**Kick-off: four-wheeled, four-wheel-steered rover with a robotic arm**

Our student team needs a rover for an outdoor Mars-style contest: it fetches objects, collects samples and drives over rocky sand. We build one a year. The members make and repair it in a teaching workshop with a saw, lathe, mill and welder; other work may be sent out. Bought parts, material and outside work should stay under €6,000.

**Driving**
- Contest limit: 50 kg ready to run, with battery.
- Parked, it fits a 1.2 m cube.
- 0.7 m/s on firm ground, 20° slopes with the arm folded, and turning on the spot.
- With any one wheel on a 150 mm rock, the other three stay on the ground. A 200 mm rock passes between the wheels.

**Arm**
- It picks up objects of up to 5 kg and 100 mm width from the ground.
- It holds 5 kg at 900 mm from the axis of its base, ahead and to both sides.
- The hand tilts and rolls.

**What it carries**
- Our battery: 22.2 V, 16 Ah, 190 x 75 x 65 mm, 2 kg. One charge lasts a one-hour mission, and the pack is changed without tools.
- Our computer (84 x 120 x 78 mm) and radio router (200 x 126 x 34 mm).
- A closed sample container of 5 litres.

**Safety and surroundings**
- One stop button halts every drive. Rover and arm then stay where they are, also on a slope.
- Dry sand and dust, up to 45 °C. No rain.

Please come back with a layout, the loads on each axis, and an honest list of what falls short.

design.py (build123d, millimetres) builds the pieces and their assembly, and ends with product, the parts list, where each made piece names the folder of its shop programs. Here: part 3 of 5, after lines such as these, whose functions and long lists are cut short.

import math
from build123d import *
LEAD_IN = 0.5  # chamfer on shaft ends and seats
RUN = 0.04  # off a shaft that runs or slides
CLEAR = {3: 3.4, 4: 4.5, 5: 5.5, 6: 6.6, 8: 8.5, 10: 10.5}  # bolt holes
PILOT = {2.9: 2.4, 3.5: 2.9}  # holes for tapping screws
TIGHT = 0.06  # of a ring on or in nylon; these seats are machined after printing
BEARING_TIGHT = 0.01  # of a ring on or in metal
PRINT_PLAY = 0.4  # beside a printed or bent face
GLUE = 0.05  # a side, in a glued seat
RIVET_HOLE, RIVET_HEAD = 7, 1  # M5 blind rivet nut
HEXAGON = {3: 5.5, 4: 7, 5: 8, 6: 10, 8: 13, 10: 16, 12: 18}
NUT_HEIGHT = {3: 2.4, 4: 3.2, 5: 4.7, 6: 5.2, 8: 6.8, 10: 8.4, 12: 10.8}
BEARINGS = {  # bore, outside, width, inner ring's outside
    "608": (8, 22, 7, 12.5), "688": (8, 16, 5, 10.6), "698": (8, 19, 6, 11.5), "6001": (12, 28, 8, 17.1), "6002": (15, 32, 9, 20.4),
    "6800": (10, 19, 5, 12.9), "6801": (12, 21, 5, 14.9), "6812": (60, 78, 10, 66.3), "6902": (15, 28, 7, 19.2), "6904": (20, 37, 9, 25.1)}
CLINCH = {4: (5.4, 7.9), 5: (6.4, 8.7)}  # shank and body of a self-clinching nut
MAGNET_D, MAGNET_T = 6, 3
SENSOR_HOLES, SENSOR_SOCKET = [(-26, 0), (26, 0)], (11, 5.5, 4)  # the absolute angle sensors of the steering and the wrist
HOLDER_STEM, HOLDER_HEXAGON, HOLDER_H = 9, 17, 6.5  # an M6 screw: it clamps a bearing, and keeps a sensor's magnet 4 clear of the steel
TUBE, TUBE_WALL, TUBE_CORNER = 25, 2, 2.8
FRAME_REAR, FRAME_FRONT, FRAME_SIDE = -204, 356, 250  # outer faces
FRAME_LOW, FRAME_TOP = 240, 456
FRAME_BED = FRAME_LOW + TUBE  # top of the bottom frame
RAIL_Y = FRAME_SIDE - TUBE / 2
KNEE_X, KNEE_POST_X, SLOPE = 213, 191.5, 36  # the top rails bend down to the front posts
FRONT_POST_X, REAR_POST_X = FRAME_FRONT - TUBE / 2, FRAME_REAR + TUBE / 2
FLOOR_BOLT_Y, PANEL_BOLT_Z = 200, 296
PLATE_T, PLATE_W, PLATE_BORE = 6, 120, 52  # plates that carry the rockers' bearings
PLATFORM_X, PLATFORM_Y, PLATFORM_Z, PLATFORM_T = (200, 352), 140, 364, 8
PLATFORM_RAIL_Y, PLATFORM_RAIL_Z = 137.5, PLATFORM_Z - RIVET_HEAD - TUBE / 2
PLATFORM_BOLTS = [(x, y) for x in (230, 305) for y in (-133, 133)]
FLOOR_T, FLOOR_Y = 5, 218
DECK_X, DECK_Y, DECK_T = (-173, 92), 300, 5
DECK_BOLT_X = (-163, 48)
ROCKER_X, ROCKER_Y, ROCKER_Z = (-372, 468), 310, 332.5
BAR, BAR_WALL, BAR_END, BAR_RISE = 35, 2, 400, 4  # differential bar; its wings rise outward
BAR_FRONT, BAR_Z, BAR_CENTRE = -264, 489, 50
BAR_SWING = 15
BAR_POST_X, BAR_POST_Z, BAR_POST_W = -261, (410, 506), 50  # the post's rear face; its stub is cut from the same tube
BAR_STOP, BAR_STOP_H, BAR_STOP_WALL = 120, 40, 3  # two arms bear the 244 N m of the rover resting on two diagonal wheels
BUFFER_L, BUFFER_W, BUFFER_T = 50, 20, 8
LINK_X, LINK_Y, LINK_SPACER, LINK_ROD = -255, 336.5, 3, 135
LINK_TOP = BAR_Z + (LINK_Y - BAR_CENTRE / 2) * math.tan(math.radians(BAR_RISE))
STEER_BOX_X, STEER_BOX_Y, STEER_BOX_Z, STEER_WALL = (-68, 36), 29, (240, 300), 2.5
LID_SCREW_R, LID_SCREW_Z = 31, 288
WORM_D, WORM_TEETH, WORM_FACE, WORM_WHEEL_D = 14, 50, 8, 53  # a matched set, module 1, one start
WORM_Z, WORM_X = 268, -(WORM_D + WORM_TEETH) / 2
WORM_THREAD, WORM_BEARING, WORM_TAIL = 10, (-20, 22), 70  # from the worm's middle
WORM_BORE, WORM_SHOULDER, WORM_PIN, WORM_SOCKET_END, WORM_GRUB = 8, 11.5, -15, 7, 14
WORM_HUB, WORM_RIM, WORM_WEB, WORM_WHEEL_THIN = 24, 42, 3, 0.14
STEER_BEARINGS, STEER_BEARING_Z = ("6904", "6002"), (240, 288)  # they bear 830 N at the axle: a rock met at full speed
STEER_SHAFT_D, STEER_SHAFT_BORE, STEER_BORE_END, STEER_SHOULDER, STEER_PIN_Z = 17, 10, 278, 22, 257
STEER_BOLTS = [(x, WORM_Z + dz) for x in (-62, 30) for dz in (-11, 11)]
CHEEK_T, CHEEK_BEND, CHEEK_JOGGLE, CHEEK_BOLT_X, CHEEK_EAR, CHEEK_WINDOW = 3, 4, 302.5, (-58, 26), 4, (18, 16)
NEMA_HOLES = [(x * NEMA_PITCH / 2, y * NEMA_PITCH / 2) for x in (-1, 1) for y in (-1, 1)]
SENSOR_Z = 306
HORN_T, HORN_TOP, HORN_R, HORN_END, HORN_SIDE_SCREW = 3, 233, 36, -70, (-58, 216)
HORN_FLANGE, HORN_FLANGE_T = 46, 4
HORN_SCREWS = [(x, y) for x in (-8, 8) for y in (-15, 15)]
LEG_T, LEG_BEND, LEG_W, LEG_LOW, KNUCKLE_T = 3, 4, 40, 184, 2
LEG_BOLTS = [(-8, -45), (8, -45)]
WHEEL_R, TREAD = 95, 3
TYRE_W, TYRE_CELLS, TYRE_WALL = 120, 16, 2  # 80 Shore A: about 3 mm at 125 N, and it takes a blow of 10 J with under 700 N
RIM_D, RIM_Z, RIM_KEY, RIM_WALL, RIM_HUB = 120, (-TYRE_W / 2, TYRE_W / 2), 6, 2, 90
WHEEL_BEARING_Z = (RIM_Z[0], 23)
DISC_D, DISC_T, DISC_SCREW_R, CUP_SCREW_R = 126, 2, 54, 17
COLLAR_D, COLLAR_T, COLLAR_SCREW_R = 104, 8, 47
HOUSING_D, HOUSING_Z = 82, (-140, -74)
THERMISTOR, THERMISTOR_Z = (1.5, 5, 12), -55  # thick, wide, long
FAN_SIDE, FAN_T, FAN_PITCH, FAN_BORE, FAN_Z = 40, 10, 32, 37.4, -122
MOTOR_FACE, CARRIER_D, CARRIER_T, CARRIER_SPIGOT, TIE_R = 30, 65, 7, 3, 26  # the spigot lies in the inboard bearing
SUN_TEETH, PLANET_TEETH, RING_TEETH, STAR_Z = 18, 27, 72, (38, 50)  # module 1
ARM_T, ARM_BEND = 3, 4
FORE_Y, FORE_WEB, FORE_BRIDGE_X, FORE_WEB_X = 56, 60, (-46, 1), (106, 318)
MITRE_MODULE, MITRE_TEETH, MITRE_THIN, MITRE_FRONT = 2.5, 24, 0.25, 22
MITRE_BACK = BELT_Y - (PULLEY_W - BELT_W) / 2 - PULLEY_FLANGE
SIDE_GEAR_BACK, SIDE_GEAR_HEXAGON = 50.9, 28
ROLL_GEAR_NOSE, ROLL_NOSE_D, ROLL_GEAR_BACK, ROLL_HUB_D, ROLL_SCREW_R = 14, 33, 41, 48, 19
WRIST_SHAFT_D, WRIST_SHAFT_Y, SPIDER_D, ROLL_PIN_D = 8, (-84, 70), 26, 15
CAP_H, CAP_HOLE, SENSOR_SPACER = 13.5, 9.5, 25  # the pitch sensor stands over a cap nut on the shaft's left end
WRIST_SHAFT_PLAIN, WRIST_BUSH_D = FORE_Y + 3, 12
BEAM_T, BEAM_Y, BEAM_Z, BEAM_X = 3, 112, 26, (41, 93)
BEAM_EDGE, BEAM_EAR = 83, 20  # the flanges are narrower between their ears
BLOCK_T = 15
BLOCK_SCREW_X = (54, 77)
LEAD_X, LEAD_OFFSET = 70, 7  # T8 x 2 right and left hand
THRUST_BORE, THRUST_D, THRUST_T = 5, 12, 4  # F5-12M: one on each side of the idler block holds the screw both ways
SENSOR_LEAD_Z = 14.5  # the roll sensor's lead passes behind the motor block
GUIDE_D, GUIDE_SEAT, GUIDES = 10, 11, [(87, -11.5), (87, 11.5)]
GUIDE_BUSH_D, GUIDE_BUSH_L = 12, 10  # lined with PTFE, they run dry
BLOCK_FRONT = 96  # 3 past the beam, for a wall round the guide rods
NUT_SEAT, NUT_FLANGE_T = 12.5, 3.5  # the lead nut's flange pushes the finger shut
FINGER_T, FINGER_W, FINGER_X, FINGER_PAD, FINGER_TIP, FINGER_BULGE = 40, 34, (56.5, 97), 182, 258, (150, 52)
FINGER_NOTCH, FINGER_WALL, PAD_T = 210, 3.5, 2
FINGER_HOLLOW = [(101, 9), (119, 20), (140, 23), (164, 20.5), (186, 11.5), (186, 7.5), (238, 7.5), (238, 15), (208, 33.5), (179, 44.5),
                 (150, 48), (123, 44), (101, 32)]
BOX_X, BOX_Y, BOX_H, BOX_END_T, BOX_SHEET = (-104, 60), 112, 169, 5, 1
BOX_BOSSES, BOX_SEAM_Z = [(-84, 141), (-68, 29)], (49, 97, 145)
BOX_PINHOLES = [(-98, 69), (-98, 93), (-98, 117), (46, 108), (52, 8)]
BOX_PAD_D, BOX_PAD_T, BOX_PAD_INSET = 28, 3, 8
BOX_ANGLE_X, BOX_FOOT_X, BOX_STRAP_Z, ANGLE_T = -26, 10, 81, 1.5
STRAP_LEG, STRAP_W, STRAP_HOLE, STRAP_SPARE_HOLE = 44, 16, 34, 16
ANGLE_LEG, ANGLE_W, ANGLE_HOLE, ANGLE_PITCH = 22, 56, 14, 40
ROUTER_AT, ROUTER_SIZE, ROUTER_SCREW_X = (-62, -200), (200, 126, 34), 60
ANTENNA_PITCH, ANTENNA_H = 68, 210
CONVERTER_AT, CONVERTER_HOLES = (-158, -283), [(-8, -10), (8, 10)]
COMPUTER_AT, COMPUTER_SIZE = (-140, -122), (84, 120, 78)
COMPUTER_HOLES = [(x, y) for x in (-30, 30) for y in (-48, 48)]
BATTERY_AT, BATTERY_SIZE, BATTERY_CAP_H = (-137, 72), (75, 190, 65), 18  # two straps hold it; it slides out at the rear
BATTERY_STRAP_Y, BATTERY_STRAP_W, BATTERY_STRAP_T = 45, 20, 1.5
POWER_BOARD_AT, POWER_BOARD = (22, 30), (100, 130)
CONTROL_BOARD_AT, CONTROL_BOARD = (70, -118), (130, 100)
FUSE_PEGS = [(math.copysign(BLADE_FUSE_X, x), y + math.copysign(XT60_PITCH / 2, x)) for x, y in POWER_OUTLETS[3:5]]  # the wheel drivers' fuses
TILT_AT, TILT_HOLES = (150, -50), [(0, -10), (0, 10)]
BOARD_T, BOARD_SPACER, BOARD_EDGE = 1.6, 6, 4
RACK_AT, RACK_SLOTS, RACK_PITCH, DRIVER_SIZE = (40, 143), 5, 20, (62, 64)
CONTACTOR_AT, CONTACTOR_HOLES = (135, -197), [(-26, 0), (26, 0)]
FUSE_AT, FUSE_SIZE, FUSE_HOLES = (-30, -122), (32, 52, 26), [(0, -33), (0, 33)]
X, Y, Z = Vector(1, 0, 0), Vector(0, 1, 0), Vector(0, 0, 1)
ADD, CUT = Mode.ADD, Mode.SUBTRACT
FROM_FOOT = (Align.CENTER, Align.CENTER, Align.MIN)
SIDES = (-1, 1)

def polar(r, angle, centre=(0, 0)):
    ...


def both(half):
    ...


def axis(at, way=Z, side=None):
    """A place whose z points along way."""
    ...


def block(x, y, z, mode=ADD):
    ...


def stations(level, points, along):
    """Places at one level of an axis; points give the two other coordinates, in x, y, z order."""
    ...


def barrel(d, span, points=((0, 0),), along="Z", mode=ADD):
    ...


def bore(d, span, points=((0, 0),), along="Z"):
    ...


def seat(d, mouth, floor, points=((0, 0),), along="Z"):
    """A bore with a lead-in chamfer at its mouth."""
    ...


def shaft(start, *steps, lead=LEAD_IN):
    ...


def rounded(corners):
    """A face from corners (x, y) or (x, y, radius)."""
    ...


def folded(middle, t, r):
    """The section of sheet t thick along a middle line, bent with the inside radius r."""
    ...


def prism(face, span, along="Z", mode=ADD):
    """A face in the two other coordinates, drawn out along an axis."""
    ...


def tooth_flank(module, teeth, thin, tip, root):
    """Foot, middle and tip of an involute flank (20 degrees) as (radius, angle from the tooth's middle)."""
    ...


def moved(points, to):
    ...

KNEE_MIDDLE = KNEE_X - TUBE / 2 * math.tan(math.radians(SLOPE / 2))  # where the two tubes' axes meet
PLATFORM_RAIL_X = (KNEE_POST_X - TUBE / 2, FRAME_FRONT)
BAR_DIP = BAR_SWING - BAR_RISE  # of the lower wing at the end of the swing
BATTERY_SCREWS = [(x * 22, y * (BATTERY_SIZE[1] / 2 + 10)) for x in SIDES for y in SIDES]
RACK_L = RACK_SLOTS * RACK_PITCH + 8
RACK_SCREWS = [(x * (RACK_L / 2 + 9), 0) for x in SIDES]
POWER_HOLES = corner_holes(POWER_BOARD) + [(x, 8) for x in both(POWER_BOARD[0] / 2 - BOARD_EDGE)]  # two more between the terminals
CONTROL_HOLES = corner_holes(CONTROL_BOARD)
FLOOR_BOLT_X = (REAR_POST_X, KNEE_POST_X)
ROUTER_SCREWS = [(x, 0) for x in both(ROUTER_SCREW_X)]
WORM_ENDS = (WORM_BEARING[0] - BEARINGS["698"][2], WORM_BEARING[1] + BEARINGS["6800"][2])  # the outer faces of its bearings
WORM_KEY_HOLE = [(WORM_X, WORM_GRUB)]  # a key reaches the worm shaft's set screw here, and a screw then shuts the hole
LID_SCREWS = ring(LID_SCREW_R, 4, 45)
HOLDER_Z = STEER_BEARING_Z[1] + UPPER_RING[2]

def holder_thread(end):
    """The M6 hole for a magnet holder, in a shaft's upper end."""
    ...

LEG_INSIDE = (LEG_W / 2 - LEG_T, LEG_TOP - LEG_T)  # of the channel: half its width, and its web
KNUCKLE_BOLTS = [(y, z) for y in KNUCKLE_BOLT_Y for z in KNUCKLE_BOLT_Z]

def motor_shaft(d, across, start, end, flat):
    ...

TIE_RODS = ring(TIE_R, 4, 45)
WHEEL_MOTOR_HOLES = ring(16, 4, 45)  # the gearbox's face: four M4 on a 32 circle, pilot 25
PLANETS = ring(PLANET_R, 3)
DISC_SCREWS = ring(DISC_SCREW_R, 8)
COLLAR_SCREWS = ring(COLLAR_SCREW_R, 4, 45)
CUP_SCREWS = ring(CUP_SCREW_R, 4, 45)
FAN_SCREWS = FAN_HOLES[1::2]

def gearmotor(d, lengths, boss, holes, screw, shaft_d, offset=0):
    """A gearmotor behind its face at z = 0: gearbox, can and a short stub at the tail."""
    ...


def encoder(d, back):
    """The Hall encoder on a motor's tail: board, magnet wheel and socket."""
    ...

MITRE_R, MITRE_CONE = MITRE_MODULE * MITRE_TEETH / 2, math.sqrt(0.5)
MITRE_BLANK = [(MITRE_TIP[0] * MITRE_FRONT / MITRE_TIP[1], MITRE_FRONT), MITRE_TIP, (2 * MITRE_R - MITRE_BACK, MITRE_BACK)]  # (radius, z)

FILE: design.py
MITRE_HEEL = Plane(origin=(MITRE_R, 0, MITRE_R), x_dir=(1, 0, -1), z_dir=(1, 0, 1))  # it touches the back cone


def mitre_gap():
    """The gap between two teeth, in the heel's plane."""
    teeth, slant = MITRE_TEETH / MITRE_CONE, MITRE_R / MITRE_CONE
    flank = tooth_flank(MITRE_MODULE, teeth, MITRE_THIN, 1.1, 1.25)
    curves = [[polar(r, hand * (180 / teeth - angle), (-slant, 0)) for r, angle in flank] for hand in SIDES]
    with BuildSketch() as gap:
        with BuildLine():
            for curve in curves:
                ThreePointArc(*curve)
            Line(curves[0][2], curves[1][2])
            Polyline(curves[0][0], *[(-1.25 * MITRE_MODULE, curve[0][1]) for curve in curves], curves[1][0])
        make_face()
    return gap.sketch


def mitre_gear():
    """A straight mitre gear about z with its cone's apex at the origin and a tooth on +x."""
    with BuildSketch(Plane.XZ) as half:
        Polygon((0, MITRE_FRONT), *MITRE_BLANK, (0, MITRE_BACK), align=None)
    revolve(half.sketch, Axis.Z)
    heel = MITRE_HEEL * mitre_gap()
    gap = loft([scale(heel, size, about=(0, 0, 0), mode=Mode.PRIVATE) for size in (1.05, 0.65)], ruled=True, mode=Mode.PRIVATE)
    with PolarLocations(0, MITRE_TEETH, 180 / MITRE_TEETH):
        add(gap, mode=CUT)


def make_side_gear():
    with BuildPart() as gear:
        mitre_gear()
        hexagon(SIDE_GEAR_HEXAGON, (MITRE_BACK, SIDE_GEAR_BACK))  # the large pulley drives it
        _, outside, wide, _ = BEARINGS["608"]
        bore(outside - 4, (0, FORE_Y))
        seat(outside - BEARING_TIGHT, MITRE_FRONT, MITRE_FRONT + wide)
        seat(outside - BEARING_TIGHT, SIDE_GEAR_BACK, SIDE_GEAR_BACK - wide)
    return gear.part


ROLL_SCREWS = [polar(ROLL_SCREW_R, angle) for angle in (30, 150, 210, 330)]
ROLL_THREAD, ROLL_THREAD_HOLE = 8.2, 10


def make_roll_gear():
    with BuildPart() as gear:
        mitre_gear()
        barrel(ROLL_NOSE_D, (ROLL_GEAR_NOSE, MITRE_FRONT))  # it sets the two bearings further apart
        barrel(ROLL_HUB_D, (MITRE_BACK, ROLL_GEAR_BACK))
        _, outside, wide, _ = BEARINGS["6001"]
        bore(outside - 4, (0, ROLL_GEAR_BACK))
        seat(outside - BEARING_TIGHT, ROLL_GEAR_NOSE, ROLL_GEAR_NOSE + wide)
        seat(outside - BEARING_TIGHT, ROLL_GEAR_BACK, ROLL_GEAR_BACK - wide)
        bore(4, (ROLL_GEAR_BACK - ROLL_THREAD_HOLE, ROLL_GEAR_BACK), ROLL_SCREWS)
    return gear.part


def make_spider():
    with BuildPart() as spider:
        shaft(-MITRE_FRONT, (12, 2 - MITRE_FRONT), (SPIDER_D, MITRE_FRONT - 2), (12, MITRE_FRONT), lead=0.3)
        bore(WRIST_SHAFT_D, both(MITRE_FRONT))
        bore(ROLL_PIN_D, both(SPIDER_D), along="X")
    return spider.part


def make_roll_pin():
    with BuildPart() as pin:
        shaft(-SPIDER_D / 2, (ROLL_PIN_D - RUN, ROLL_GEAR_NOSE), (BEARINGS["6001"][0] + BEARING_TIGHT, ROLL_GEAR_BACK - LEAD_IN))
        holder_thread(ROLL_GEAR_BACK - LEAD_IN)
        bore(WRIST_SHAFT_D, both(ROLL_PIN_D), along="Y")
        bore(6, (-SPIDER_D / 2, 0))  # M6: a set screw locks the wrist shaft
    return pin.part


def make_wrist_shaft():
    with BuildPart() as spindle:
        shaft(WRIST_SHAFT_Y[0], (8, -WRIST_SHAFT_PLAIN), (WRIST_SHAFT_D - RUN, WRIST_SHAFT_PLAIN), (8, WRIST_SHAFT_Y[1]))
    return spindle.part


def make_magnet_cap():
    """An M8 cap nut, jammed against a thin nut"""
    with BuildPart() as cap:
        hexagon(HEXAGON[8], (0, CAP_H))
        bore(8, (0, CAP_HOLE))
        bore(MAGNET_D + 2 * GLUE, (CAP_H - MAGNET_T, CAP_H))
    return cap.part


# ---------------------------------------------------------------- gripper
BLOCK_Y = BEAM_Y - BLOCK_T
BLOCK_SCREWS = [(x, hand * (BEAM_Y - BLOCK_T / 2)) for x in BLOCK_SCREW_X for hand in SIDES]
GRIP_MOTOR_HOLES = [polar(15.5, angle, (-LEAD_OFFSET, 0)) for angle in (90, 150, 210, 270)]


def make_gripper_beam():
    with BuildPart() as beam:
        side, web = BEAM_Z - BEAM_T / 2, BEAM_X[0] + BEAM_T / 2
        prism(folded([(BEAM_X[1], -side), (web, -side), (web, side), (BEAM_X[1], side)], BEAM_T, ARM_BEND), both(BEAM_Y), "Y")
        fillet(beam.edges().filter_by(Axis.Z).group_by(Axis.X)[-1], 6)
        ear, front = BEAM_Y - BEAM_EAR, BEAM_X[1] + 1
        prism(rounded([(front, -ear), (front, ear), (BEAM_EDGE, ear - 8, 8), (BEAM_EDGE, 8 - ear, 8)]), both(BEAM_Z), mode=CUT)
        span = (BEAM_X[0], BEAM_X[0] + BEAM_T)
        bore(26, span, along="X")
        bore(3, span, SENSOR_HOLES, "X")  # M3, for the roll sensor
        bore(CLEAR[4], span, ROLL_SCREWS, "X")
        bore(CLEAR[5], both(BEAM_Z), BLOCK_SCREWS)
    return beam.part


def end_block(hand):
    inside, span = BEAM_Z - BEAM_T, (hand * BLOCK_Y, hand * BEAM_Y)
    web = BEAM_X[0] + BEAM_T
    prism(rounded([(web, -inside, 5), (BLOCK_FRONT, -inside, 3), (BLOCK_FRONT, inside, 3), (web, inside, 5)]), span, "Y")
    seat(GUIDE_D, span[0], hand * (BLOCK_Y + GUIDE_SEAT), GUIDES, "Y")
    for top in SIDES:
        bore(6, (top * inside, top * (inside - 9)), [p for p in BLOCK_SCREWS if p[1] * hand > 0])  # M5 inserts


def make_motor_block():
    with BuildPart() as end:
        end_block(-1)
        span, holes = (-BEAM_Y, -BLOCK_Y), moved(GRIP_MOTOR_HOLES, (LEAD_X, 0))
        bore(12.2, span, [(LEAD_X, 0)], "Y")
        bore(18, (5 - BEAM_Y, -BLOCK_Y), [(LEAD_X, 0)], "Y")
        bore(CLEAR[3], span, holes, "Y")
        bore(6.2, (5 - BEAM_Y, -BLOCK_Y), holes, "Y")
        block((BEAM_X[0], BEAM_X[0] + BEAM_T + 3.5), span, (SENSOR_LEAD_Z - 1.75, SENSOR_LEAD_Z + 1.75), CUT)
    return end.part


def make_idler_block():
    with BuildPart() as end:
        end_block(1)
        bore(THRUST_BORE + 0.1, (BLOCK_Y, BEAM_Y), [(LEAD_X, 0)], "Y")
        for mouth, inward in ((BLOCK_Y, 1), (BEAM_Y, -1)):
            seat(THRUST_D + 0.1, mouth, mouth + inward * THRUST_T, [(LEAD_X, 0)], "Y")
    return end.part


def make_thrust_seat():
    """The washer of a thrust ball bearing that stands still."""
    with BuildPart() as washer:
        barrel(THRUST_D, (0, 1.2))
        bore(THRUST_BORE + 0.2, (0, 1.2))
    return washer.part


def make_thrust_runner():
    """Its balls and the washer that turns."""
    with BuildPart() as washer:
        barrel(THRUST_D - 1, (1.2, THRUST_T))
        barrel(THRUST_D - 0.2, (THRUST_T - 1.2, THRUST_T))
        bore(THRUST_BORE, (0, THRUST_T))
    return washer.part


GUIDE_L = 2 * (BLOCK_Y + GUIDE_SEAT - 0.2)


def make_guide_rod():
    with BuildPart() as rod:
        shaft(-GUIDE_L / 2, (GUIDE_D - RUN, GUIDE_L / 2))
    return rod.part


NUT_SCREWS = [(0, z) for z in both(8)]

def make_finger():
    """The faces of its pads lie on y = 0."""
    with BuildPart() as finger:
        root, neck = FINGER_X
        with BuildSketch():
            with BuildLine():
                Polyline((neck, FINGER_W), (root, FINGER_W), (root, 0), (neck, 0))
                ThreePointArc((neck, 0), (138, 19), (FINGER_PAD, 9))
                Polyline((FINGER_PAD, 9), (FINGER_PAD, PAD_T), (FINGER_NOTCH - 2, PAD_T), (FINGER_NOTCH, PAD_T + 2), (FINGER_NOTCH + 2, PAD_T),
                         (FINGER_TIP, PAD_T), (FINGER_TIP, PAD_T + 2))
                ThreePointArc((FINGER_TIP, PAD_T + 2), (FINGER_NOTCH, 37), FINGER_BULGE)
                ThreePointArc(FINGER_BULGE, (122, 48), (neck, FINGER_W))
            make_face()
        extrude(amount=FINGER_T / 2, both=True)
        span, screw = (0, FINGER_W), [(LEAD_X, 0)]
        prism(rounded(FINGER_HOLLOW), both(FINGER_T / 2 - FINGER_WALL), mode=CUT)
        bore(6, (LEAD_X, FINGER_HOLLOW[0][0]), [(23, 0)], "X")  # the powder leaves here and under the pad
        bore(8, (0, 10), [(FINGER_NOTCH + 15, 0)], "Y")
        bore(GUIDE_BUSH_D - TIGHT, span, GUIDES, "Y")
        bore(10.2 + PRINT_PLAY, span, screw, "Y")
        bore(23, (NUT_SEAT, FINGER_W), screw, "Y")  # for the lead nut's flange and the coupling
        bore(PILOT[2.9], (3, NUT_SEAT), moved(NUT_SCREWS, screw[0]), "Y")
    return finger.part


def make_pad(start, end):
    with BuildPart() as pad:
        block((start, end), (0, PAD_T), both(FINGER_T / 2))
    return pad.part


def make_guide_bush():
    with BuildPart() as bush:
        shaft(0, (GUIDE_BUSH_D, GUIDE_BUSH_L), lead=0.3)
        bore(GUIDE_D, (0, GUIDE_BUSH_L))
    return bush.part


def make_grip_motor():
    with BuildPart() as motor:
        gearmotor(37, (26, 33, 12), (12, 5), GRIP_MOTOR_HOLES, (3, 4), 6, LEAD_OFFSET)
    return motor.part


def make_grip_encoder():
    with BuildPart() as board:
        encoder(33, -62)
    return board.part


def make_grip_motor_shaft():
    with BuildPart() as spindle:
        motor_shaft(6, 5.5, -7.9, 21, 15)
    return spindle.part


COUPLING_L, COUPLING_STEP, COUPLING_GRUBS = 24, 15, (12, 20)
COUPLING_Y = 6 - BEAM_Y
LEAD_THREAD = (BEAM_Y - 1, BEAM_Y + 8)  # M5


def make_coupling():
    with BuildPart() as coupling:
        shaft(0, (16, COUPLING_L))
        bore(6, (0, COUPLING_L))
        bore(8, (COUPLING_STEP, COUPLING_L))
        bore(4, (0, 8), [(0, z) for z in COUPLING_GRUBS], "X")
    return coupling.part


def make_lead_screw():
    with BuildPart() as screw:
        start = COUPLING_Y + COUPLING_STEP + 1  # clear of the motor's shaft, which takes no thrust
        shaft(start, (8, BLOCK_Y), (THRUST_BORE - RUN, LEAD_THREAD[0]), (5, LEAD_THREAD[1]))  # the nut passes over the journal
    return screw.part


def make_lead_nut():
    with BuildPart() as nut:
        barrel(22, (0, NUT_FLANGE_T))
        barrel(10.2, (NUT_FLANGE_T, 15))
        bore(8.06, (0, 15))
        bore(3.5, (0, NUT_FLANGE_T), NUT_SCREWS)
    return nut.part


# ---------------------------------------------------------------- sample box (origin on top of its pads)
BOX_STRAP_X = BOX_X[1] - STRAP_HOLE
BOX_STRAP_Y = BOX_Y - STRAP_HOLE
FOOT_LEG, FOOT_HOLE = 20, 12
BOX_BOLTS = [(BOX_STRAP_X, BOX_STRAP_Z), (BOX_FOOT_X, STRAP_HOLE - BOX_PAD_T)]
BOX_PADS = [(x, y) for x in (BOX_X[0] + BOX_PAD_INSET, BOX_X[1] - BOX_PAD_INSET) for y in both(BOX_Y - BOX_PAD_INSET)]
BOX_ANGLE_HOLES = [BOX_ANGLE_X + x for x in both(ANGLE_PITCH / 2)]


def box_end(hand):
    rear, front = BOX_X
    span = (hand * (BOX_Y - BOX_END_T), hand * BOX_Y)
    prism(rounded([(rear, 0, 4), (front, 0, 4), (front, BOX_H), (rear, BOX_H)]), span, "Y")
    prism(rounded([(front - 1, span[1]), (front, span[1]), (front, span[1] - hand)]), (0, BOX_H), mode=CUT)  # clears the strap's bend
    for z in BOX_SEAM_Z:
        block(BOX_X, (span[1] - hand * 0.6, span[1]), (z - 0.6, z + 0.6), CUT)
    with BuildSketch() as rib:
        with BuildLine():
            Line(*BOX_BOSSES)
        trace(line_width=16)
    prism(rib.sketch, (span[0], hand * (BOX_Y + 3)), "Y")
    barrel(34, (span[0], hand * (BOX_Y + 6)), BOX_BOSSES, "Y")
    barrel(22, (span[1], hand * (BOX_Y + 11)), BOX_BOSSES, "Y")
    bore(CLEAR[6], both(2 * BOX_Y), BOX_BOSSES, "Y")
    bore(CLEAR[4], both(2 * BOX_Y), BOX_BOLTS, "Y")
    bore(3, both(2 * BOX_Y), BOX_PINHOLES, "Y")
    bore(PILOT[3.5], both(2 * BOX_Y), [(x, BOX_H + BOX_SHEET - ANGLE_HOLE) for x in BOX_ANGLE_HOLES], "Y")


def make_right_box_end():
    with BuildPart() as end:
        box_end(-1)
    return end.part


def make_left_box_end():
    with BuildPart() as end:
        box_end(1)
    return end.part


def make_box_shell():
    with BuildPart() as shell:
        rear, front, floor = BOX_X[0] + BOX_SHEET / 2, BOX_X[1] - BOX_SHEET / 2, BOX_SHEET / 2
        prism(folded([(rear, BOX_H), (rear, floor), (front, floor), (front, BOX_H)], BOX_SHEET, 3), both(BOX_Y - BOX_END_T), "Y")
        bore(CLEAR[4], (0, BOX_X[1]), [(y, BOX_STRAP_Z) for y in both(BOX_STRAP_Y)], "X")
    return shell.part


def make_box_pad():
    with BuildPart() as pad:
        barrel(BOX_PAD_D, (-BOX_PAD_T, 0))
    return pad.part


def make_box_lid():
    with BuildPart() as lid:
        block(BOX_X, both(BOX_Y - 2), (0, BOX_SHEET))
        bore(CLEAR[4], (0, BOX_SHEET), [(x, y) for x in BOX_ANGLE_HOLES for y in both(BOX_Y - ANGLE_HOLE)])
    return lid.part


def angle_bracket(legs, wide, holes, across, outside):
    """An angle along z with legs on -x and -y; its inner faces (or its outer ones) lie on x = 0 and y = 0."""
    middle = -ANGLE_T / 2 if outside else ANGLE_T / 2
    prism(folded([(-legs[0], middle), (middle, middle), (middle, -legs[1])], ANGLE_T, ANGLE_T), both(wide / 2))
    bore(CLEAR[4], both(2 * ANGLE_T), [(-holes[0], z) for z in across], "Y")
    bore(CLEAR[4], both(2 * ANGLE_T), [(-holes[1], z) for z in across], "X")


def make_box_strap():
    with BuildPart() as strap:
        angle_bracket((STRAP_LEG, STRAP_LEG), STRAP_W, (STRAP_HOLE, STRAP_HOLE), [0], False)
        for along in "XY":
            bore(CLEAR[4], both(2 * ANGLE_T), [(-STRAP_SPARE_HOLE, 0)], along)
    return strap.part


def make_box_angle():
    with BuildPart() as angle:
        angle_bracket((ANGLE_LEG, ANGLE_LEG), ANGLE_W, (ANGLE_HOLE, ANGLE_HOLE), both(ANGLE_PITCH / 2), False)
    return angle.part


def make_box_foot():
    with BuildPart() as foot:
        angle_bracket((STRAP_LEG, FOOT_LEG), STRAP_W, (STRAP_HOLE, FOOT_HOLE), [0], True)
    return foot.part


# ---------------------------------------------------------------- electrics
def make_router():
    with BuildPart() as router:
        length, width, high = ROUTER_SIZE
        for z, inset in ((0, 14), (high - 10, 0)):
            with BuildSketch(Plane.XY.offset(z)):
                RectangleRounded(length - 2 * inset, width - inset, 18)
        loft(ruled=True)
        block((-ANTENNA_PITCH - 10, ANTENNA_PITCH + 10), (-width / 2, 0), (6, high - 10))  # socket panel
        for x in (-38, 12, 26, 40, 54):
            block((x - 6, x + 6), (-width / 2, 12 - width / 2), (9, 20), CUT)  # RJ45
        bore(5.5, (-width / 2, 10 - width / 2), [(-54, 14)], "Y")
        bore(3, (0, 8), ROUTER_SCREWS)
    return router.part


def make_router_top():
    with BuildPart() as top:
        length, width, high = ROUTER_SIZE
        with BuildSketch(Plane.XY.offset(high - 10)):
            RectangleRounded(length, width, 18)
        extrude(amount=10)
        fillet(top.edges().group_by(Axis.Z)[-1], 6)
        with BuildSketch(Plane.XY.offset(high)):
            with GridLocations(14, 0, 17, 1):
                Rectangle(2, 2 * width, rotation=30)
            RectangleRounded(length - 20, width - 20, 10, mode=Mode.INTERSECT)
        extrude(amount=-1, mode=CUT)
    return top.part


def make_antenna():
    """Its hinge lies at the origin."""
    with BuildPart() as antenna:
        barrel(10, (0, 7), along="Y")
        for z, wide, thick in ((-9, 14, 11), (30, 14, 10), (ANTENNA_H - 9, 15, 6)):
            with BuildSketch(Plane.XY.offset(z)):
                RectangleRounded(wide, thick, 2.5)
        loft(ruled=True)
    return antenna.part


def make_converter():
    with BuildPart() as module:
        block(both(13), both(15), (0, BOARD_T))
        barrel(8, (BOARD_T, 12), [(-8, 10), (8, -10)])
        block(both(5), both(5), (BOARD_T, 9))
        for x in SIDES:
            block((x * 6, x * 13), both(5), (BOARD_T, 11))  # terminals
        bore(3.2, (0, BOARD_T), CONVERTER_HOLES)
    return module.part


def make_tilt_sensor():
    with BuildPart() as module:
        block(both(10), both(13), (0, BOARD_T))
        block(both(2), both(2), (BOARD_T, 2.6))
        block((-9.5, -4.5), both(6), (BOARD_T, 7))  # socket
        bore(3.2, (0, BOARD_T), TILT_HOLES)
    return module.part


def make_stop_button():
    with BuildPart() as button:
        shaft(-DECK_T - 10, (22, 0), (29, 14), (18, 24), (40, 39), lead=3)
    return button.part


def make_stop_contacts():
    with BuildPart() as contacts:
        block(both(15), both(20), (-47, -DECK_T))
        bore(22, (-DECK_T - 10, 0))
    return contacts.part


def make_computer():
    with BuildPart() as computer:
        length, width, high = COMPUTER_SIZE
        block(both(length / 2), both(width / 2), (0, high))
        fillet(computer.edges().filter_by(Axis.Z), 6)
        for n in range(-4, 5):  # cooling fins
            block((8 * n - 2, 8 * n + 2), both(width), (high - 10, high), CUT)
        for y in (-30, -10, 10, 30):  # sockets
            block((length / 2 - 10, length / 2), (y - 7, y + 7), (12, 26), CUT)
        bore(3, (0, 8), COMPUTER_HOLES)
    return computer.part


def make_battery():
    with BuildPart() as battery:
        length, width, high = BATTERY_SIZE
        block(both(length / 2), both(width / 2), (0, high))
        fillet(battery.edges(), 4)
    return battery.part


def make_battery_cap():
    """The pack's +y end slides along it."""
    with BuildPart() as cap:
        half, end = BATTERY_SIZE[0] / 2 - 6, BATTERY_SIZE[1] / 2 + PRINT_PLAY
        block(both(half), (end, end + 17), (0, 4))
        block(both(half), (end, end + 3), (0, BATTERY_CAP_H))
        chamfer(cap.edges().filter_by(Axis.Z).group_by(Axis.Y)[0], 1.5)
        bore(CLEAR[4], (0, 4), BATTERY_SCREWS[1::2])
    return cap.part


def make_battery_strap():
    """Drawn shut round the pack and the floor, without its buckle"""
    with BuildPart() as strap:
        wide, high = BATTERY_SIZE[0], BATTERY_SIZE[2] + FLOOR_T
        with BuildSketch() as band:
            with Locations((0, high / 2 - FLOOR_T)):
                RectangleRounded(wide + 2 * BATTERY_STRAP_T, high + 2 * BATTERY_STRAP_T, 1 + BATTERY_STRAP_T)
                RectangleRounded(wide, high, 1, mode=CUT)
        prism(band.sketch, both(BATTERY_STRAP_W / 2), "Y")
    return strap.part


def circuit_board(size, holes):
    with BuildSketch() as outline:
        Rectangle(*size)
        with Locations(*holes):
            Circle(1.6, mode=CUT)
    extrude(outline.sketch, amount=BOARD_T)


def make_power_board():
    with BuildPart() as board:
        circuit_board(POWER_BOARD, POWER_HOLES)
        bore(2.4, (0, BOARD_T), FUSE_PEGS)
    return board.part


def make_control_board():
    with BuildPart() as board:
        circuit_board(CONTROL_BOARD, CONTROL_HOLES)
    return board.part


def make_board_spacer(length):
    with BuildPart() as spacer:
        barrel(6, (0, length))
        bore(3.2, (0, length))
    return spacer.part


RACK_X = [(n - RACK_SLOTS / 2) * RACK_PITCH + 4 for n in range(RACK_SLOTS)]
RACK_HALF, RACK_H = DRIVER_SIZE[0] / 2 + 4, DRIVER_SIZE[1] + 4
RACK_BAR_HOLES = [(x, 0) for x in both(RACK_L / 2 - 1)]


def make_driver_rack():
    with BuildPart() as rack:
        block(both(RACK_L / 2), both(RACK_HALF), (0, RACK_H))
        block(both(RACK_L / 2 + 15), both(8), (0, 4))
        barrel(8, (0, RACK_H), RACK_BAR_HOLES)
        block(both(RACK_L / 2 - 4), both(RACK_HALF - 6), (4, RACK_H), CUT)
        for x in RACK_X:
            block((x - PRINT_PLAY / 2, x + BOARD_T + PRINT_PLAY / 2), both(DRIVER_SIZE[0] / 2 + PRINT_PLAY), (4, RACK_H), CUT)
            block((x + 5, x + RACK_PITCH - 4), both(RACK_HALF), (12, RACK_H - 8), CUT)  # windows for air and leads
        bore(CLEAR[4], (0, 4), RACK_SCREWS)
        bore(PILOT[2.9], (RACK_H - 10, RACK_H), RACK_BAR_HOLES)
    return rack.part


def make_rack_bar():
    with BuildPart() as bar:
        with BuildSketch():
            SlotOverall(RACK_L + 10, 12)
        extrude(amount=3)
        bore(3.2, (0, 3), RACK_BAR_HOLES)
    return bar.part


def make_motor_driver():
    with BuildPart() as driver:
        wide, high = DRIVER_SIZE
        block((0, BOARD_T), both(wide / 2), (0, high))
        for y in (-20, 0, 20):
            block((BOARD_T, 12), (y - 7, y + 7), (high - 14, high - 2))  # terminals
        barrel(10, (BOARD_T, 14), [(-14, 30), (14, 30)], "X")
        block((BOARD_T, 4), both(22), (8, 20))
    return driver.part


def make_contactor():
    with BuildPart() as contactor:
        with BuildSketch():
            SlotOverall(64, 14)
        extrude(amount=4)
        shaft(0, (40, 48), lead=2)
        barrel(6, (48, 60), [(-10, 0), (10, 0)])
        block(both(1), both(15), (48, 60))
        bore(CLEAR[4], (0, 4), CONTACTOR_HOLES)
    return contactor.part


def make_main_fuse():
    with BuildPart() as holder:
        wide, long, high = FUSE_SIZE
        block(both(wide / 2), both(long / 2), (0, high))
        fillet(holder.edges().group_by(Axis.Z)[-1], 3)
        with BuildSketch():
            SlotOverall(long + 28, 14, rotation=90)
        extrude(amount=4)
        bore(CLEAR[4], (0, 4), FUSE_HOLES)
    return holder.part


# ---------------------------------------------------------------- standard parts
def threaded_shank(d, length):
    shaft(-length, (d, 0.6), lead=0.1 * d)


def hexagon(across, span, mode=ADD):
    with BuildSketch() as section:
        RegularPolygon(across / 2, 6, major_radius=False)
    prism(section.sketch, span, mode=mode)


def make_cap_screw(d, length):
    with BuildPart() as screw:
        threaded_shank(d, length)
        barrel({3: 5.5, 4: 7, 5: 8.5, 6: 10, 8: 13}[d], (0, d))
        hexagon(0.78 * d, (0.45 * d, d), CUT)
    return screw.part


def domed_head(head, high):
    with BuildSketch(Plane.XZ) as half:
        with BuildLine():
            Polyline((0.28 * head, high), (0, high), (0, 0), (head / 2, 0), (head / 2, 0.2 * high))
            RadiusArc((head / 2, 0.2 * high), (0.28 * head, high), -head / 2)
        make_face()
    revolve(half.sketch, Axis.Z)


def make_button_screw(d, length):
    with BuildPart() as screw:
        threaded_shank(d, length)
        domed_head(min(1.9 * d, 10.5), 0.55 * d)
        hexagon(0.62 * d, (0.2 * d, d), CUT)
    return screw.part


def make_hex_bolt(d, length):
    with BuildPart() as bolt:
        threaded_shank(d, length)
        hexagon(HEXAGON[d], (0, {4: 2.8, 5: 3.5, 8: 5.3, 10: 6.4}[d]))
    return bolt.part


def make_flat_screw(d, length):
    with BuildPart() as screw:
        shaft(-length, (d, 0), lead=0.1 * d)
        Cone(d / 2, 1.12 * d, 0.62 * d, align=(Align.CENTER, Align.CENTER, Align.MAX))
        hexagon(0.62 * d, (-0.44 * d, 0), CUT)
    return screw.part


def make_tapping_screw(d, length):
    with BuildPart() as screw:
        head, high = {2.9: (5.5, 2.4), 3.5: (6.6, 2.9)}[d]
        barrel(d, (0.8 * d - length, 0))
        with Locations((0, 0, -length)):
            Cone(0.1 * d, d / 2, 0.8 * d, align=FROM_FOOT)
        domed_head(head, high)
        for wide, long in ((0.12, 0.45), (0.45, 0.12)):
            block(both(wide * d), both(long * d), (0.4 * high, high), CUT)
    return screw.part


def make_set_screw(d, length):
    with BuildPart() as screw:
        shaft(-length, (d, 0), lead=0.1 * d)
        hexagon(d / 2, (-0.39 * d, 0), CUT)
    return screw.part


def make_stud(d, length):
    with BuildPart() as stud:
        shaft(-length, (d, 0), lead=0.1 * d)
    return stud.part


def make_thin_nut(d):
    with BuildPart() as nut:
        hexagon(HEXAGON[d], (0, d / 2))
        bore(d, both(2 * d))
    return nut.part


def make_lock_nut(d):
    with BuildPart() as nut:
        hexagon(HEXAGON[d], (0, NUT_HEIGHT[d]))
        barrel(0.9 * HEXAGON[d], (0, {3: 4, 4: 5, 5: 6.2, 6: 7, 8: 9.2, 10: 11.4, 12: 14.4}[d]))
        bore(d, both(2 * d))
    return nut.part


WASHERS = {5: (5.3, 10, 1), 6: (6.4, 12, 1.6), 8: (8.4, 16, 1.6), 12: (13, 24, 2.5)}


def make_washer(d):
    with BuildPart() as washer:
        hole, outside, thick = WASHERS[d]
        barrel(outside, (0, thick))
        bore(hole, (0, thick))
    return washer.part


def make_dowel(d, length):
    with BuildPart() as dowel:
        shaft(0, (d, length), lead=0.1 * d)
    return dowel.part


def make_insert(d, length):
    with BuildPart() as insert:
        barrel(d + 1, (-length, 0))
        bore(d, (-length, 0))
    return insert.part


def make_clinch_nut(d):
    with BuildPart() as nut:
        shank, body = CLINCH[d]
        barrel(shank, (-0.9, 0))
        barrel(body, (0, 2))
        bore(d, both(2))
    return nut.part


def make_rivet_nut():
    """As sold, before it is set."""
    with BuildPart() as nut:
        shaft(-12, (RIVET_HOLE - 0.1, 0), (10, RIVET_HEAD), lead=0.3)
        bore(5, both(12))
        bore(5.6, (-6.5, RIVET_HEAD))
    return nut.part


def make_magnet(d, length):
    return make_dowel(d, length)


def make_inner_ring(size):
    with BuildPart() as inner:
        d, _, wide, shoulder = BEARINGS[size]
        barrel(shoulder, (0, wide))
        bore(d, (0, wide))
    return inner.part


def make_outer_ring(size):
    with BuildPart() as outer:
        _, d, wide, shoulder = BEARINGS[size]
        shaft(0, (d, wide), lead=0.3)
        bore(shoulder + 0.1, (0, wide))
        for face in (0, wide):  # the seals lie a little deep
            bore(shoulder + 0.6 * (d - shoulder), (face - 0.3, face + 0.3))
    return outer.part


# ---------------------------------------------------------------- where each copy lies, and how it gets there
HERE = Location()
AT, BODIES = {}, {"chassis": []}
JOINS, JOINTS, COUPLES, LOOPS, STOPS, DRIVES, WHEELS = [], [], [], [], [], [], []


def listed(vector):
    return [round(value, 5) for value in Vector(vector)]


def point(frame, at=(0, 0, 0)):
    return listed((frame * Pos(at)).position)


def direction(frame, way):
    return listed((frame * Pos(way)).position - frame.position)


def level(height, points, along="Z"):
    return [at.position for at in stations(height, points, along)]


def join(kind, first, *others):
    JOINS.extend([first, other, kind] for other in others)


def joint(name, kind, on, frame, at, way, **more):
    """Each joint moves the body of its own name."""
    JOINTS.append({"name": name, "type": kind, "on": on, "moves": name, "at": point(frame, at), "axis": direction(frame, way), **more})


def couple(follows, drive, between, **more):
    COUPLES.append({"follows": follows, "drive": drive, "between": between, **more})


def drive(name, by, rated, peak, speed, **more):
    DRIVES.append({"joint": name, "by": by, "rated": rated, "peak": peak, "speed": speed, **more})


class Bench:
    """A sub-assembly: its copies are placed in a frame, belong to a body, and go together step by step."""

    def __init__(self, name, body, frame=HERE, steps=None):
        self.name, self.body, self.frame, self.steps = name, body, frame, [] if steps is None else steps

    def on(self, body=None, frame=None):
        return Bench(self.name, body or self.body, frame or self.frame, self.steps)

    def copy(self, piece, at, body=None):
        AT.setdefault(piece, []).append(self.frame * at)
        name = f"{piece}-{len(AT[piece])}"
        BODIES.setdefault(body or self.body, []).append(name)
        return name

    def step(self, copies, way, travel, **more):
        self.steps.append({"put": copies, **({"from": direction(self.frame, way), "travel": travel} if way else {}), **more})
        return copies

    def put(self, piece, place=HERE, way=None, travel=60, **more):
        return self.step([self.copy(piece, place)], way, travel, **more)[0]

    def several(self, piece, places, way, travel=60):
        return self.step([self.copy(piece, at) for at in places], way, travel)

    def unit(self, parts, at, way=None, travel=60):
        """The parts of one bought unit, each as (piece, body)."""
        return self.step([self.copy(piece, at, body) for piece, body in parts], way, travel)

    def bearing(self, size, at, inner, outer, way, travel=30):
        return self.unit([(f"Bearing {size} inner ring", inner), (f"Bearing {size} outer ring", outer)], at, way, travel)

    def fit(self, group, way=None, travel=100, **more):
        self.steps.append({"group": group.name, "steps": group.steps})
        self.step(["@" + group.name], way, travel, **more)

    def screws(self, kind, d, length, points, way, travel=None):
        size = f"{d}x{length}" if kind == "Tapping screw" else f"M{d}x{length}"
        return self.several(f"{kind} {size}", [axis(at, way) for at in points], way, travel or length + 3)

    def nuts(self, kind, d, points, way, travel=25):
        return self.several(f"{kind} M{d}", [axis(at, way) for at in points], way, travel)

    def bolts(self, kind, d, length, points, way, grip, room=0):
        self.screws(kind, d, length, points, way)
        self.nuts("Lock nut", d, [Vector(at) - way * grip for at in points], -way, length - grip + 3 + room)

    def grub(self, d, length, at, tip, height, way=X):
        """A set screw in the piece placed at, with its tip at that distance from the piece's axis."""
        return self.on(frame=self.frame * at).screws("Set screw", d, length, [way * (tip + length) + Z * height], way, 45)[0]


def side_name(side):
    return "left" if side > 0 else "right"


# ---- the welded frame
def bar_place(side, x, y, z, rise):
    """A piece whose x runs out to one side, rising by an angle."""
    along, up = polar(1, rise)
    return axis((x, side * y, z), (0, -side * up, along), (0, side * along, up))


def bar_stop_place(side):
    """The buffer on this arm's end meets a wing of the differential bar at the end of its swing."""
    y, z = polar(BAR / 2 + BUFFER_T + BAR_STOP_H / 2, -90 - BAR_DIP, polar(BAR_CENTRE / 2, -BAR_SWING))
    return bar_place(side, BAR_POST_X - TUBE / 2, 0, BAR_Z + z + y * math.tan(math.radians(BAR_DIP)), -BAR_DIP)


def weld_frame(rover):
    low, top = FRAME_LOW + TUBE / 2, FRAME_TOP - TUBE / 2
    rear = rover.put("Cross bar", Pos(REAR_POST_X, 0, low))
    rails = rover.several("Side rail", [Pos(0, y, low) for y in both(RAIL_Y)], Z)
    front = rover.put("Cross bar", Pos(FRONT_POST_X, 0, low), Z)
    knee = rover.put("Cross tube", Pos(KNEE_POST_X, 0, low), Z)
    tops, between, nuts = [], sum(PLATFORM_RAIL_X) / 2, []
    for side, rail in zip(SIDES, rails):
        y = side * RAIL_Y
        join("weld", rail, rear, front, knee)
        inboard = Rot(0, 0, 90 - side * 90)  # each post's hole faces inboard, off the rollers' track
        posts = rover.several("Post", [Pos(x, y, 0) * inboard for x in (REAR_POST_X, KNEE_POST_X)], Z)
        corner = rover.put("Front post", Pos(FRONT_POST_X, y, 0), Z)
        tops.append(rover.put("Top rail", Pos(0, y, top), Z))
        slope = rover.put("Sloping rail", Pos(KNEE_MIDDLE, y, top) * Rot(0, SLOPE, 0), Y * side)
        plate = rover.put("Bearing plate", axis((0, side * (FRAME_SIDE - TUBE - PLATE_T / 2) + PLATE_T / 2, ROCKER_Z), -Y), -Y * side)
        stools = rover.several("Platform post", [Pos(x, side * PLATFORM_RAIL_Y, 0) for x in (KNEE_POST_X, FRONT_POST_X)], Z)
        bearer = rover.put("Platform rail", Pos(between, side * PLATFORM_RAIL_Y, PLATFORM_RAIL_Z) * Rot(0, 0, 90 - side * 90) * Pos(-between, 0, 0), Z)
        join("weld", tops[-1], *posts, slope, plate)
        join("weld", rail, posts[1], plate)
        join("weld", corner, front, slope)
        join("weld", rear, posts[0])
        join("weld", bearer, *stools)
        join("weld", knee, stools[0])
        join("weld", front, stools[1])
        nuts += [(tops[-1], (x, y, FRAME_TOP), Z) for x in DECK_BOLT_X]
        nuts += [(bearer, (*at, PLATFORM_Z - RIVET_HEAD), Z) for at in PLATFORM_BOLTS if at[1] * side > 0]
        nuts += [(tube, (x, side * FLOOR_BOLT_Y, FRAME_BED), Z) for tube, x in zip((rear, knee, front), (*FLOOR_BOLT_X, FRONT_POST_X))]
    nuts += [(tube, (x, FRAME_SIDE - TUBE, PANEL_BOLT_Z), -Y) for tube, x in ((posts[1], KNEE_POST_X), (corner, FRONT_POST_X))]  # for the left side's panel
    cross = rover.put("Top cross tube", Pos(REAR_POST_X, 0, top), Z)
    stub = rover.put("Bar stub", Pos(0, 0, top), Z)
    post = rover.put("Bar post", Pos(BAR_POST_X + TUBE / 2, 0, 0), -X)
    stops = [rover.put("Bar stop", bar_stop_place(side), -X) for side in SIDES]
    pin = rover.put("Bar pin", axis((BAR_POST_X, 0, BAR_Z), -X), -X)
    join("weld", cross, *tops, stub)
    join("weld", post, stub, *stops)
    join("glue", post, pin)  # retaining compound keeps the steel pin from working in its holes
    rover.bolts("Cap screw", 5, 60, [(BAR_POST_X + TUBE / 2, -BAR_POST_W / 2, BAR_Z)], -Y, BAR_POST_W)
    join("weld", *stops)
    for tube, at, way in nuts:
        join("crimp", tube, rover.put("Rivet nut", axis(at, way), way, 30))
    buffers = rover.several("Bar buffer", [bar_stop_place(side) * Pos(BAR_STOP, 0, BAR_STOP_H / 2) for side in SIDES], Z, 20)
    for stop, buffer in zip(stops, buffers):
        join("glue", stop, buffer)
    return buffers


# ---- one corner: worm steering, leg, gearmotor, star gear and wheel
def build_wheel(name, side, hub):
    leg, wheel, sun = f"{name} steering", f"{name} wheel", f"{name} wheel motor"
    forward = -Z * side
    joint(wheel, "hinge", leg, hub, (0, 0, 0), forward)
    joint(sun, "hinge", leg, hub, (0, 0, 0), forward)

    rolling = Bench(f"{name} rim", wheel, hub)
    rim = rolling.put("Rim")
    springs = [rolling.put("Tolerance ring", Pos(0, 0, z), Z * hand) for z, hand in zip(WHEEL_BEARING_Z, SIDES)]
    rings = [rolling.bearing("6812", Pos(0, 0, z), leg, wheel, Z * hand, 60) for z, hand in zip(WHEEL_BEARING_Z, SIDES)]
    rolling.put("Tyre ring", Pos(0, 0, RIM_Z[0] - DISC_T), -Z)
    collar = RIM_Z[0] - DISC_T - COLLAR_T
    rolling.put("Wheel collar", Pos(0, 0, collar), -Z)
    rolling.screws("Tapping screw", 3.5, 19, level(collar, COLLAR_SCREWS), -Z)
    tyre = rolling.put("Tyre", Rot(90 + 90 * side, 0, 0), Z, TYRE_W + 10)

    geared = Bench(f"{name} gearmotor", leg, hub)
    carrier = geared.put("Planet carrier", Pos(0, 0, MOTOR_FACE))
    join("press", carrier, *geared.several("Dowel 5x20", [Pos(x, y, MOTOR_FACE) for x, y in PLANETS], Z, 20))
    motor = geared.unit([("Wheel motor", leg), ("Wheel motor shaft", sun)], Pos(0, 0, MOTOR_FACE), -Z)
    geared.screws("Flat screw", 4, 12, level(MOTOR_FACE + CARRIER_T, WHEEL_MOTOR_HOLES), Z)
    geared.several("Stud M4x195", [axis((x, y, MOTOR_FACE + CARRIER_T - 195), -Z) for x, y in TIE_RODS], -Z, 20)
    join("glue", motor[0], geared.put("Motor thermistor", Pos(0, 0, THERMISTOR_Z), X, 20))
    pinion = geared.on(sun).put("Sun gear", HERE, Z, 25)

    cover = Bench(f"{name} disc", wheel, hub)
    cover.put("Wheel disc", Pos(0, 0, RIM_Z[1]))
    annulus = cover.put("Ring gear", HERE, -Z)
    cover.screws("Tapping screw", 3.5, 9.5, level(RIM_Z[1] + DISC_T, CUP_SCREWS), Z)

    bench = Bench(f"{name} hub", leg, hub)
    housing = bench.put("Motor housing")
    bench.fit(rolling, Z, 130)
    bench.fit(geared, Z, 230)
    bench.put("Fan", Pos(0, 0, FAN_Z), -Z, 45)
    bench.screws("Tapping screw", 2.9, 16, level(FAN_Z - FAN_T, FAN_SCREWS), -Z, 45)
    bench.put("Fan filter", Pos(0, 0, HOUSING_Z[0]), -Z, 20)
    plate = HOUSING_Z[0] - DISC_T
    bench.put("Housing end plate", Pos(0, 0, plate), -Z)
    bench.nuts("Lock nut", 4, level(plate, TIE_RODS), -Z)
    for n, (x, y) in enumerate(PLANETS):
        body = f"{name} planet {n + 1}"
        planet = bench.on(body).put("Planet gear", Pos(x, y, 0) * Rot(0, 0, 120 * n), Z, 40)
        joint(body, "hinge", leg, hub, (x, y, sum(STAR_Z) / 2), forward)
        couple(body, wheel, [planet, annulus], ratio=RING_TEETH / PLANET_TEETH)
    couple(sun, body, [pinion, planet], ratio=-PLANET_TEETH / SUN_TEETH)
    bench.fit(cover, Z, 40)
    bench.on(wheel).screws("Tapping screw", 3.5, 13, level(RIM_Z[1] + DISC_T, DISC_SCREWS), Z)
    join("press", housing, *[inner for inner, _ in rings])
    for spring, (_, outer) in zip(springs, rings):
        join("press", spring, rim, outer)
    join("glue", motor[1], pinion)  # the flat drives; the compound keeps the gear from fretting
    drive(wheel, motor, 6.2, 15, 510, brake=True)  # 1.7 N m (4.2 at the driver's 10 A) and 340 rpm on 22.2 V, through 4 : 1 at 92 %
    WHEELS.append([wheel, tyre])
    return bench


def fit_magnet(bench, piece, at, high):
    """A holder or cap nut, and the angle sensor's magnet in its top."""
    seated = bench.on(frame=bench.frame * at)
    join("glue", seated.put(piece, HERE, Z, 25), seated.put("Magnet 6x3", Pos(0, 0, high - MAGNET_T), Z, 10))

def build_corner(name, x, side, angle):
    rocker, leg, worm = f"{side_name(side)} rocker", f"{name} steering", f"{name} worm"
    fixed = Pos(x, side * ROCKER_Y, 0) * Rot(0, 0, 90 + 90 * side)
    steered = fixed * Rot(0, 0, angle)
    joint(leg, "hinge", rocker, fixed, (0, 0, WORM_Z), Z, range=[-90 - angle, 90 - angle])
    joint(worm, "hinge", rocker, fixed, (WORM_X, 0, WORM_Z), Y)
    across = axis((WORM_X, 0, WORM_Z), Y)

    screw = Bench(f"{name} worm set", worm, fixed * across)
    arbor = screw.put("Worm shaft")
    thread = screw.put("Worm", HERE, -Z, 70)
    join("press", arbor, screw.put("Dowel 3x10", axis((0, -5, WORM_PIN), Y), -Y, 20))
    join("press", arbor, screw.bearing("6800", Pos(0, 0, WORM_BEARING[1]), worm, rocker, Z)[0])
    screw.screws("Set screw", 3, 4, [(0, -6, WORM_GRUB)], -Y)  # tightened through the lid once the motor is on

    powered = Bench(f"{name} stepper", rocker, fixed)
    powered.put("Inner cheek")
    face = STEER_BOX_Y + CHEEK_T
    motor = powered.unit([("Stepper", rocker), ("Stepper shaft", worm)], axis((WORM_X, face, WORM_Z), -Y, Z), Y)
    powered.screws("Cap screw", 3, 6, level(STEER_BOX_Y, moved(NEMA_HOLES, (WORM_X, WORM_Z)), "Y"), -Y)

    boxed = Bench(f"{name} leg", leg, steered)
    channel = boxed.put("Leg")
    for d, holes in ((4, HORN_SCREWS), (5, LEG_BOLTS)):
        join("press", channel, *boxed.nuts("Clinch nut", d, level(LEG_INSIDE[1], holes), -Z, 40))
    join("weld", channel, boxed.put("Leg floor", HERE, -Z))  # TIG, along both sides
    boxed.put("Horn", HERE, Z)
    boxed.screws("Hex bolt", 5, 12, level(HORN_TOP, LEG_BOLTS), Z)
    for hand in SIDES:
        boxed.screws("Tapping screw", 2.9, 9.5, level(hand * (LEG_W / 2 + PRINT_PLAY + HORN_T), [HORN_SIDE_SCREW], "X"), X * hand)
    spindle = boxed.put("Steering shaft", HERE, Z)
    boxed.screws("Flat screw", 4, 16, level(HORN_TOP + HORN_FLANGE_T, HORN_SCREWS), Z)

    box = Bench(f"{name} corner", rocker, fixed)
    turning = box.on(leg, steered)
    lower = box.put("Steering box lower")
    tail = box.bearing("698", across * Pos(0, 0, WORM_ENDS[0]), worm, rocker, Y, 70)
    below = box.bearing(STEER_BEARINGS[0], Pos(0, 0, STEER_BEARING_Z[0]), leg, rocker, -Z)
    turning.fit(boxed, -Z, 80)
    gear = turning.put("Worm wheel", HERE, Z, 60)
    join("press", spindle, turning.put("Dowel 4x24", axis((0, -WORM_HUB / 2, STEER_PIN_Z), Y), -Y, 45))
    box.fit(screw, Y, 110, lead=math.pi, at=point(fixed * across))  # the worm is screwed into the wheel's throat
    box.put("Worm spacer", across, Y, 20)
    upper = box.put("Steering box upper", HERE, Z)
    box.screws("Tapping screw", 3.5, 13, level(LID_SCREW_Z, LID_SCREWS), Z, 30)
    above = box.bearing(STEER_BEARINGS[1], Pos(0, 0, STEER_BEARING_Z[1]), leg, rocker, Z)
    fit_magnet(turning, "Magnet holder", Pos(0, 0, HOLDER_Z), HOLDER_H)
    box.put("Angle sensor", Pos(0, 0, SENSOR_Z), Z)
    box.screws("Tapping screw", 2.9, 9.5, level(SENSOR_Z + BOARD_T, SENSOR_HOLES), Z)
    box.fit(powered, Y)
    box.screws("Tapping screw", 3.5, 9.5, level(STEER_BOX_Z[1], WORM_KEY_HOLE), Z, 30)
    box.put("Outer cheek", HERE, -Y)
    box.bolts("Cap screw", 4, 80, level(-face, STEER_BOLTS, "Y"), -Y, 2 * face)
    turning.fit(build_wheel(name, side, steered * axis((0, 0, WHEEL_R), Y, Z)), -Z)
    for hand in SIDES:
        turning.put("Knuckle plate", axis((hand * (LEG_W + KNUCKLE_T) / 2 - KNUCKLE_T / 2, 0, 0), X, Y), X * hand)
    turning.bolts("Cap screw", 4, 55, level(-LEG_W / 2 - KNUCKLE_T, KNUCKLE_BOLTS, "X"), -X, LEG_W + 2 * KNUCKLE_T)

    join("press", lower, below[1])
    join("press", upper, above[1])
    join("glue", arbor, tail[0])  # retaining compound of the kind that lets go again
    couple(worm, leg, [thread, gear], ratio=WORM_TEETH)
    # At 2 A rms the motor gives 0.43 N m at 375 rpm and 0.59 at a crawl. Through 50 : 1 at 40 % and 34 % (friction 0.10 and 0.13) that is
    # 8.6 and 10 N m; a front wheel under the payload takes 6.6 to turn on the spot.
    drive(leg, motor, 7.5, 10, 45)
    return box


# ---- rockers and the differential bar
def rocker_angle(side, bar):
    """The rocker's angle that its link allows when the bar stands at an angle."""
    top = Pos(LINK_X, 0, BAR_Z) * Rot(bar, 0, 0) * Pos(0, side * LINK_Y, LINK_TOP - BAR_Z)
    low, high = -30, 30
    for _ in range(30):
        angle = (low + high) / 2
        foot = Pos(0, side * LINK_Y, ROCKER_Z) * Rot(0, angle, 0) * Pos(LINK_X, 0, 0)
        low, high = (angle, high) if (top.position - foot.position).length > LINK_TOP - ROCKER_Z else (low, angle)
    return round(angle, 2)
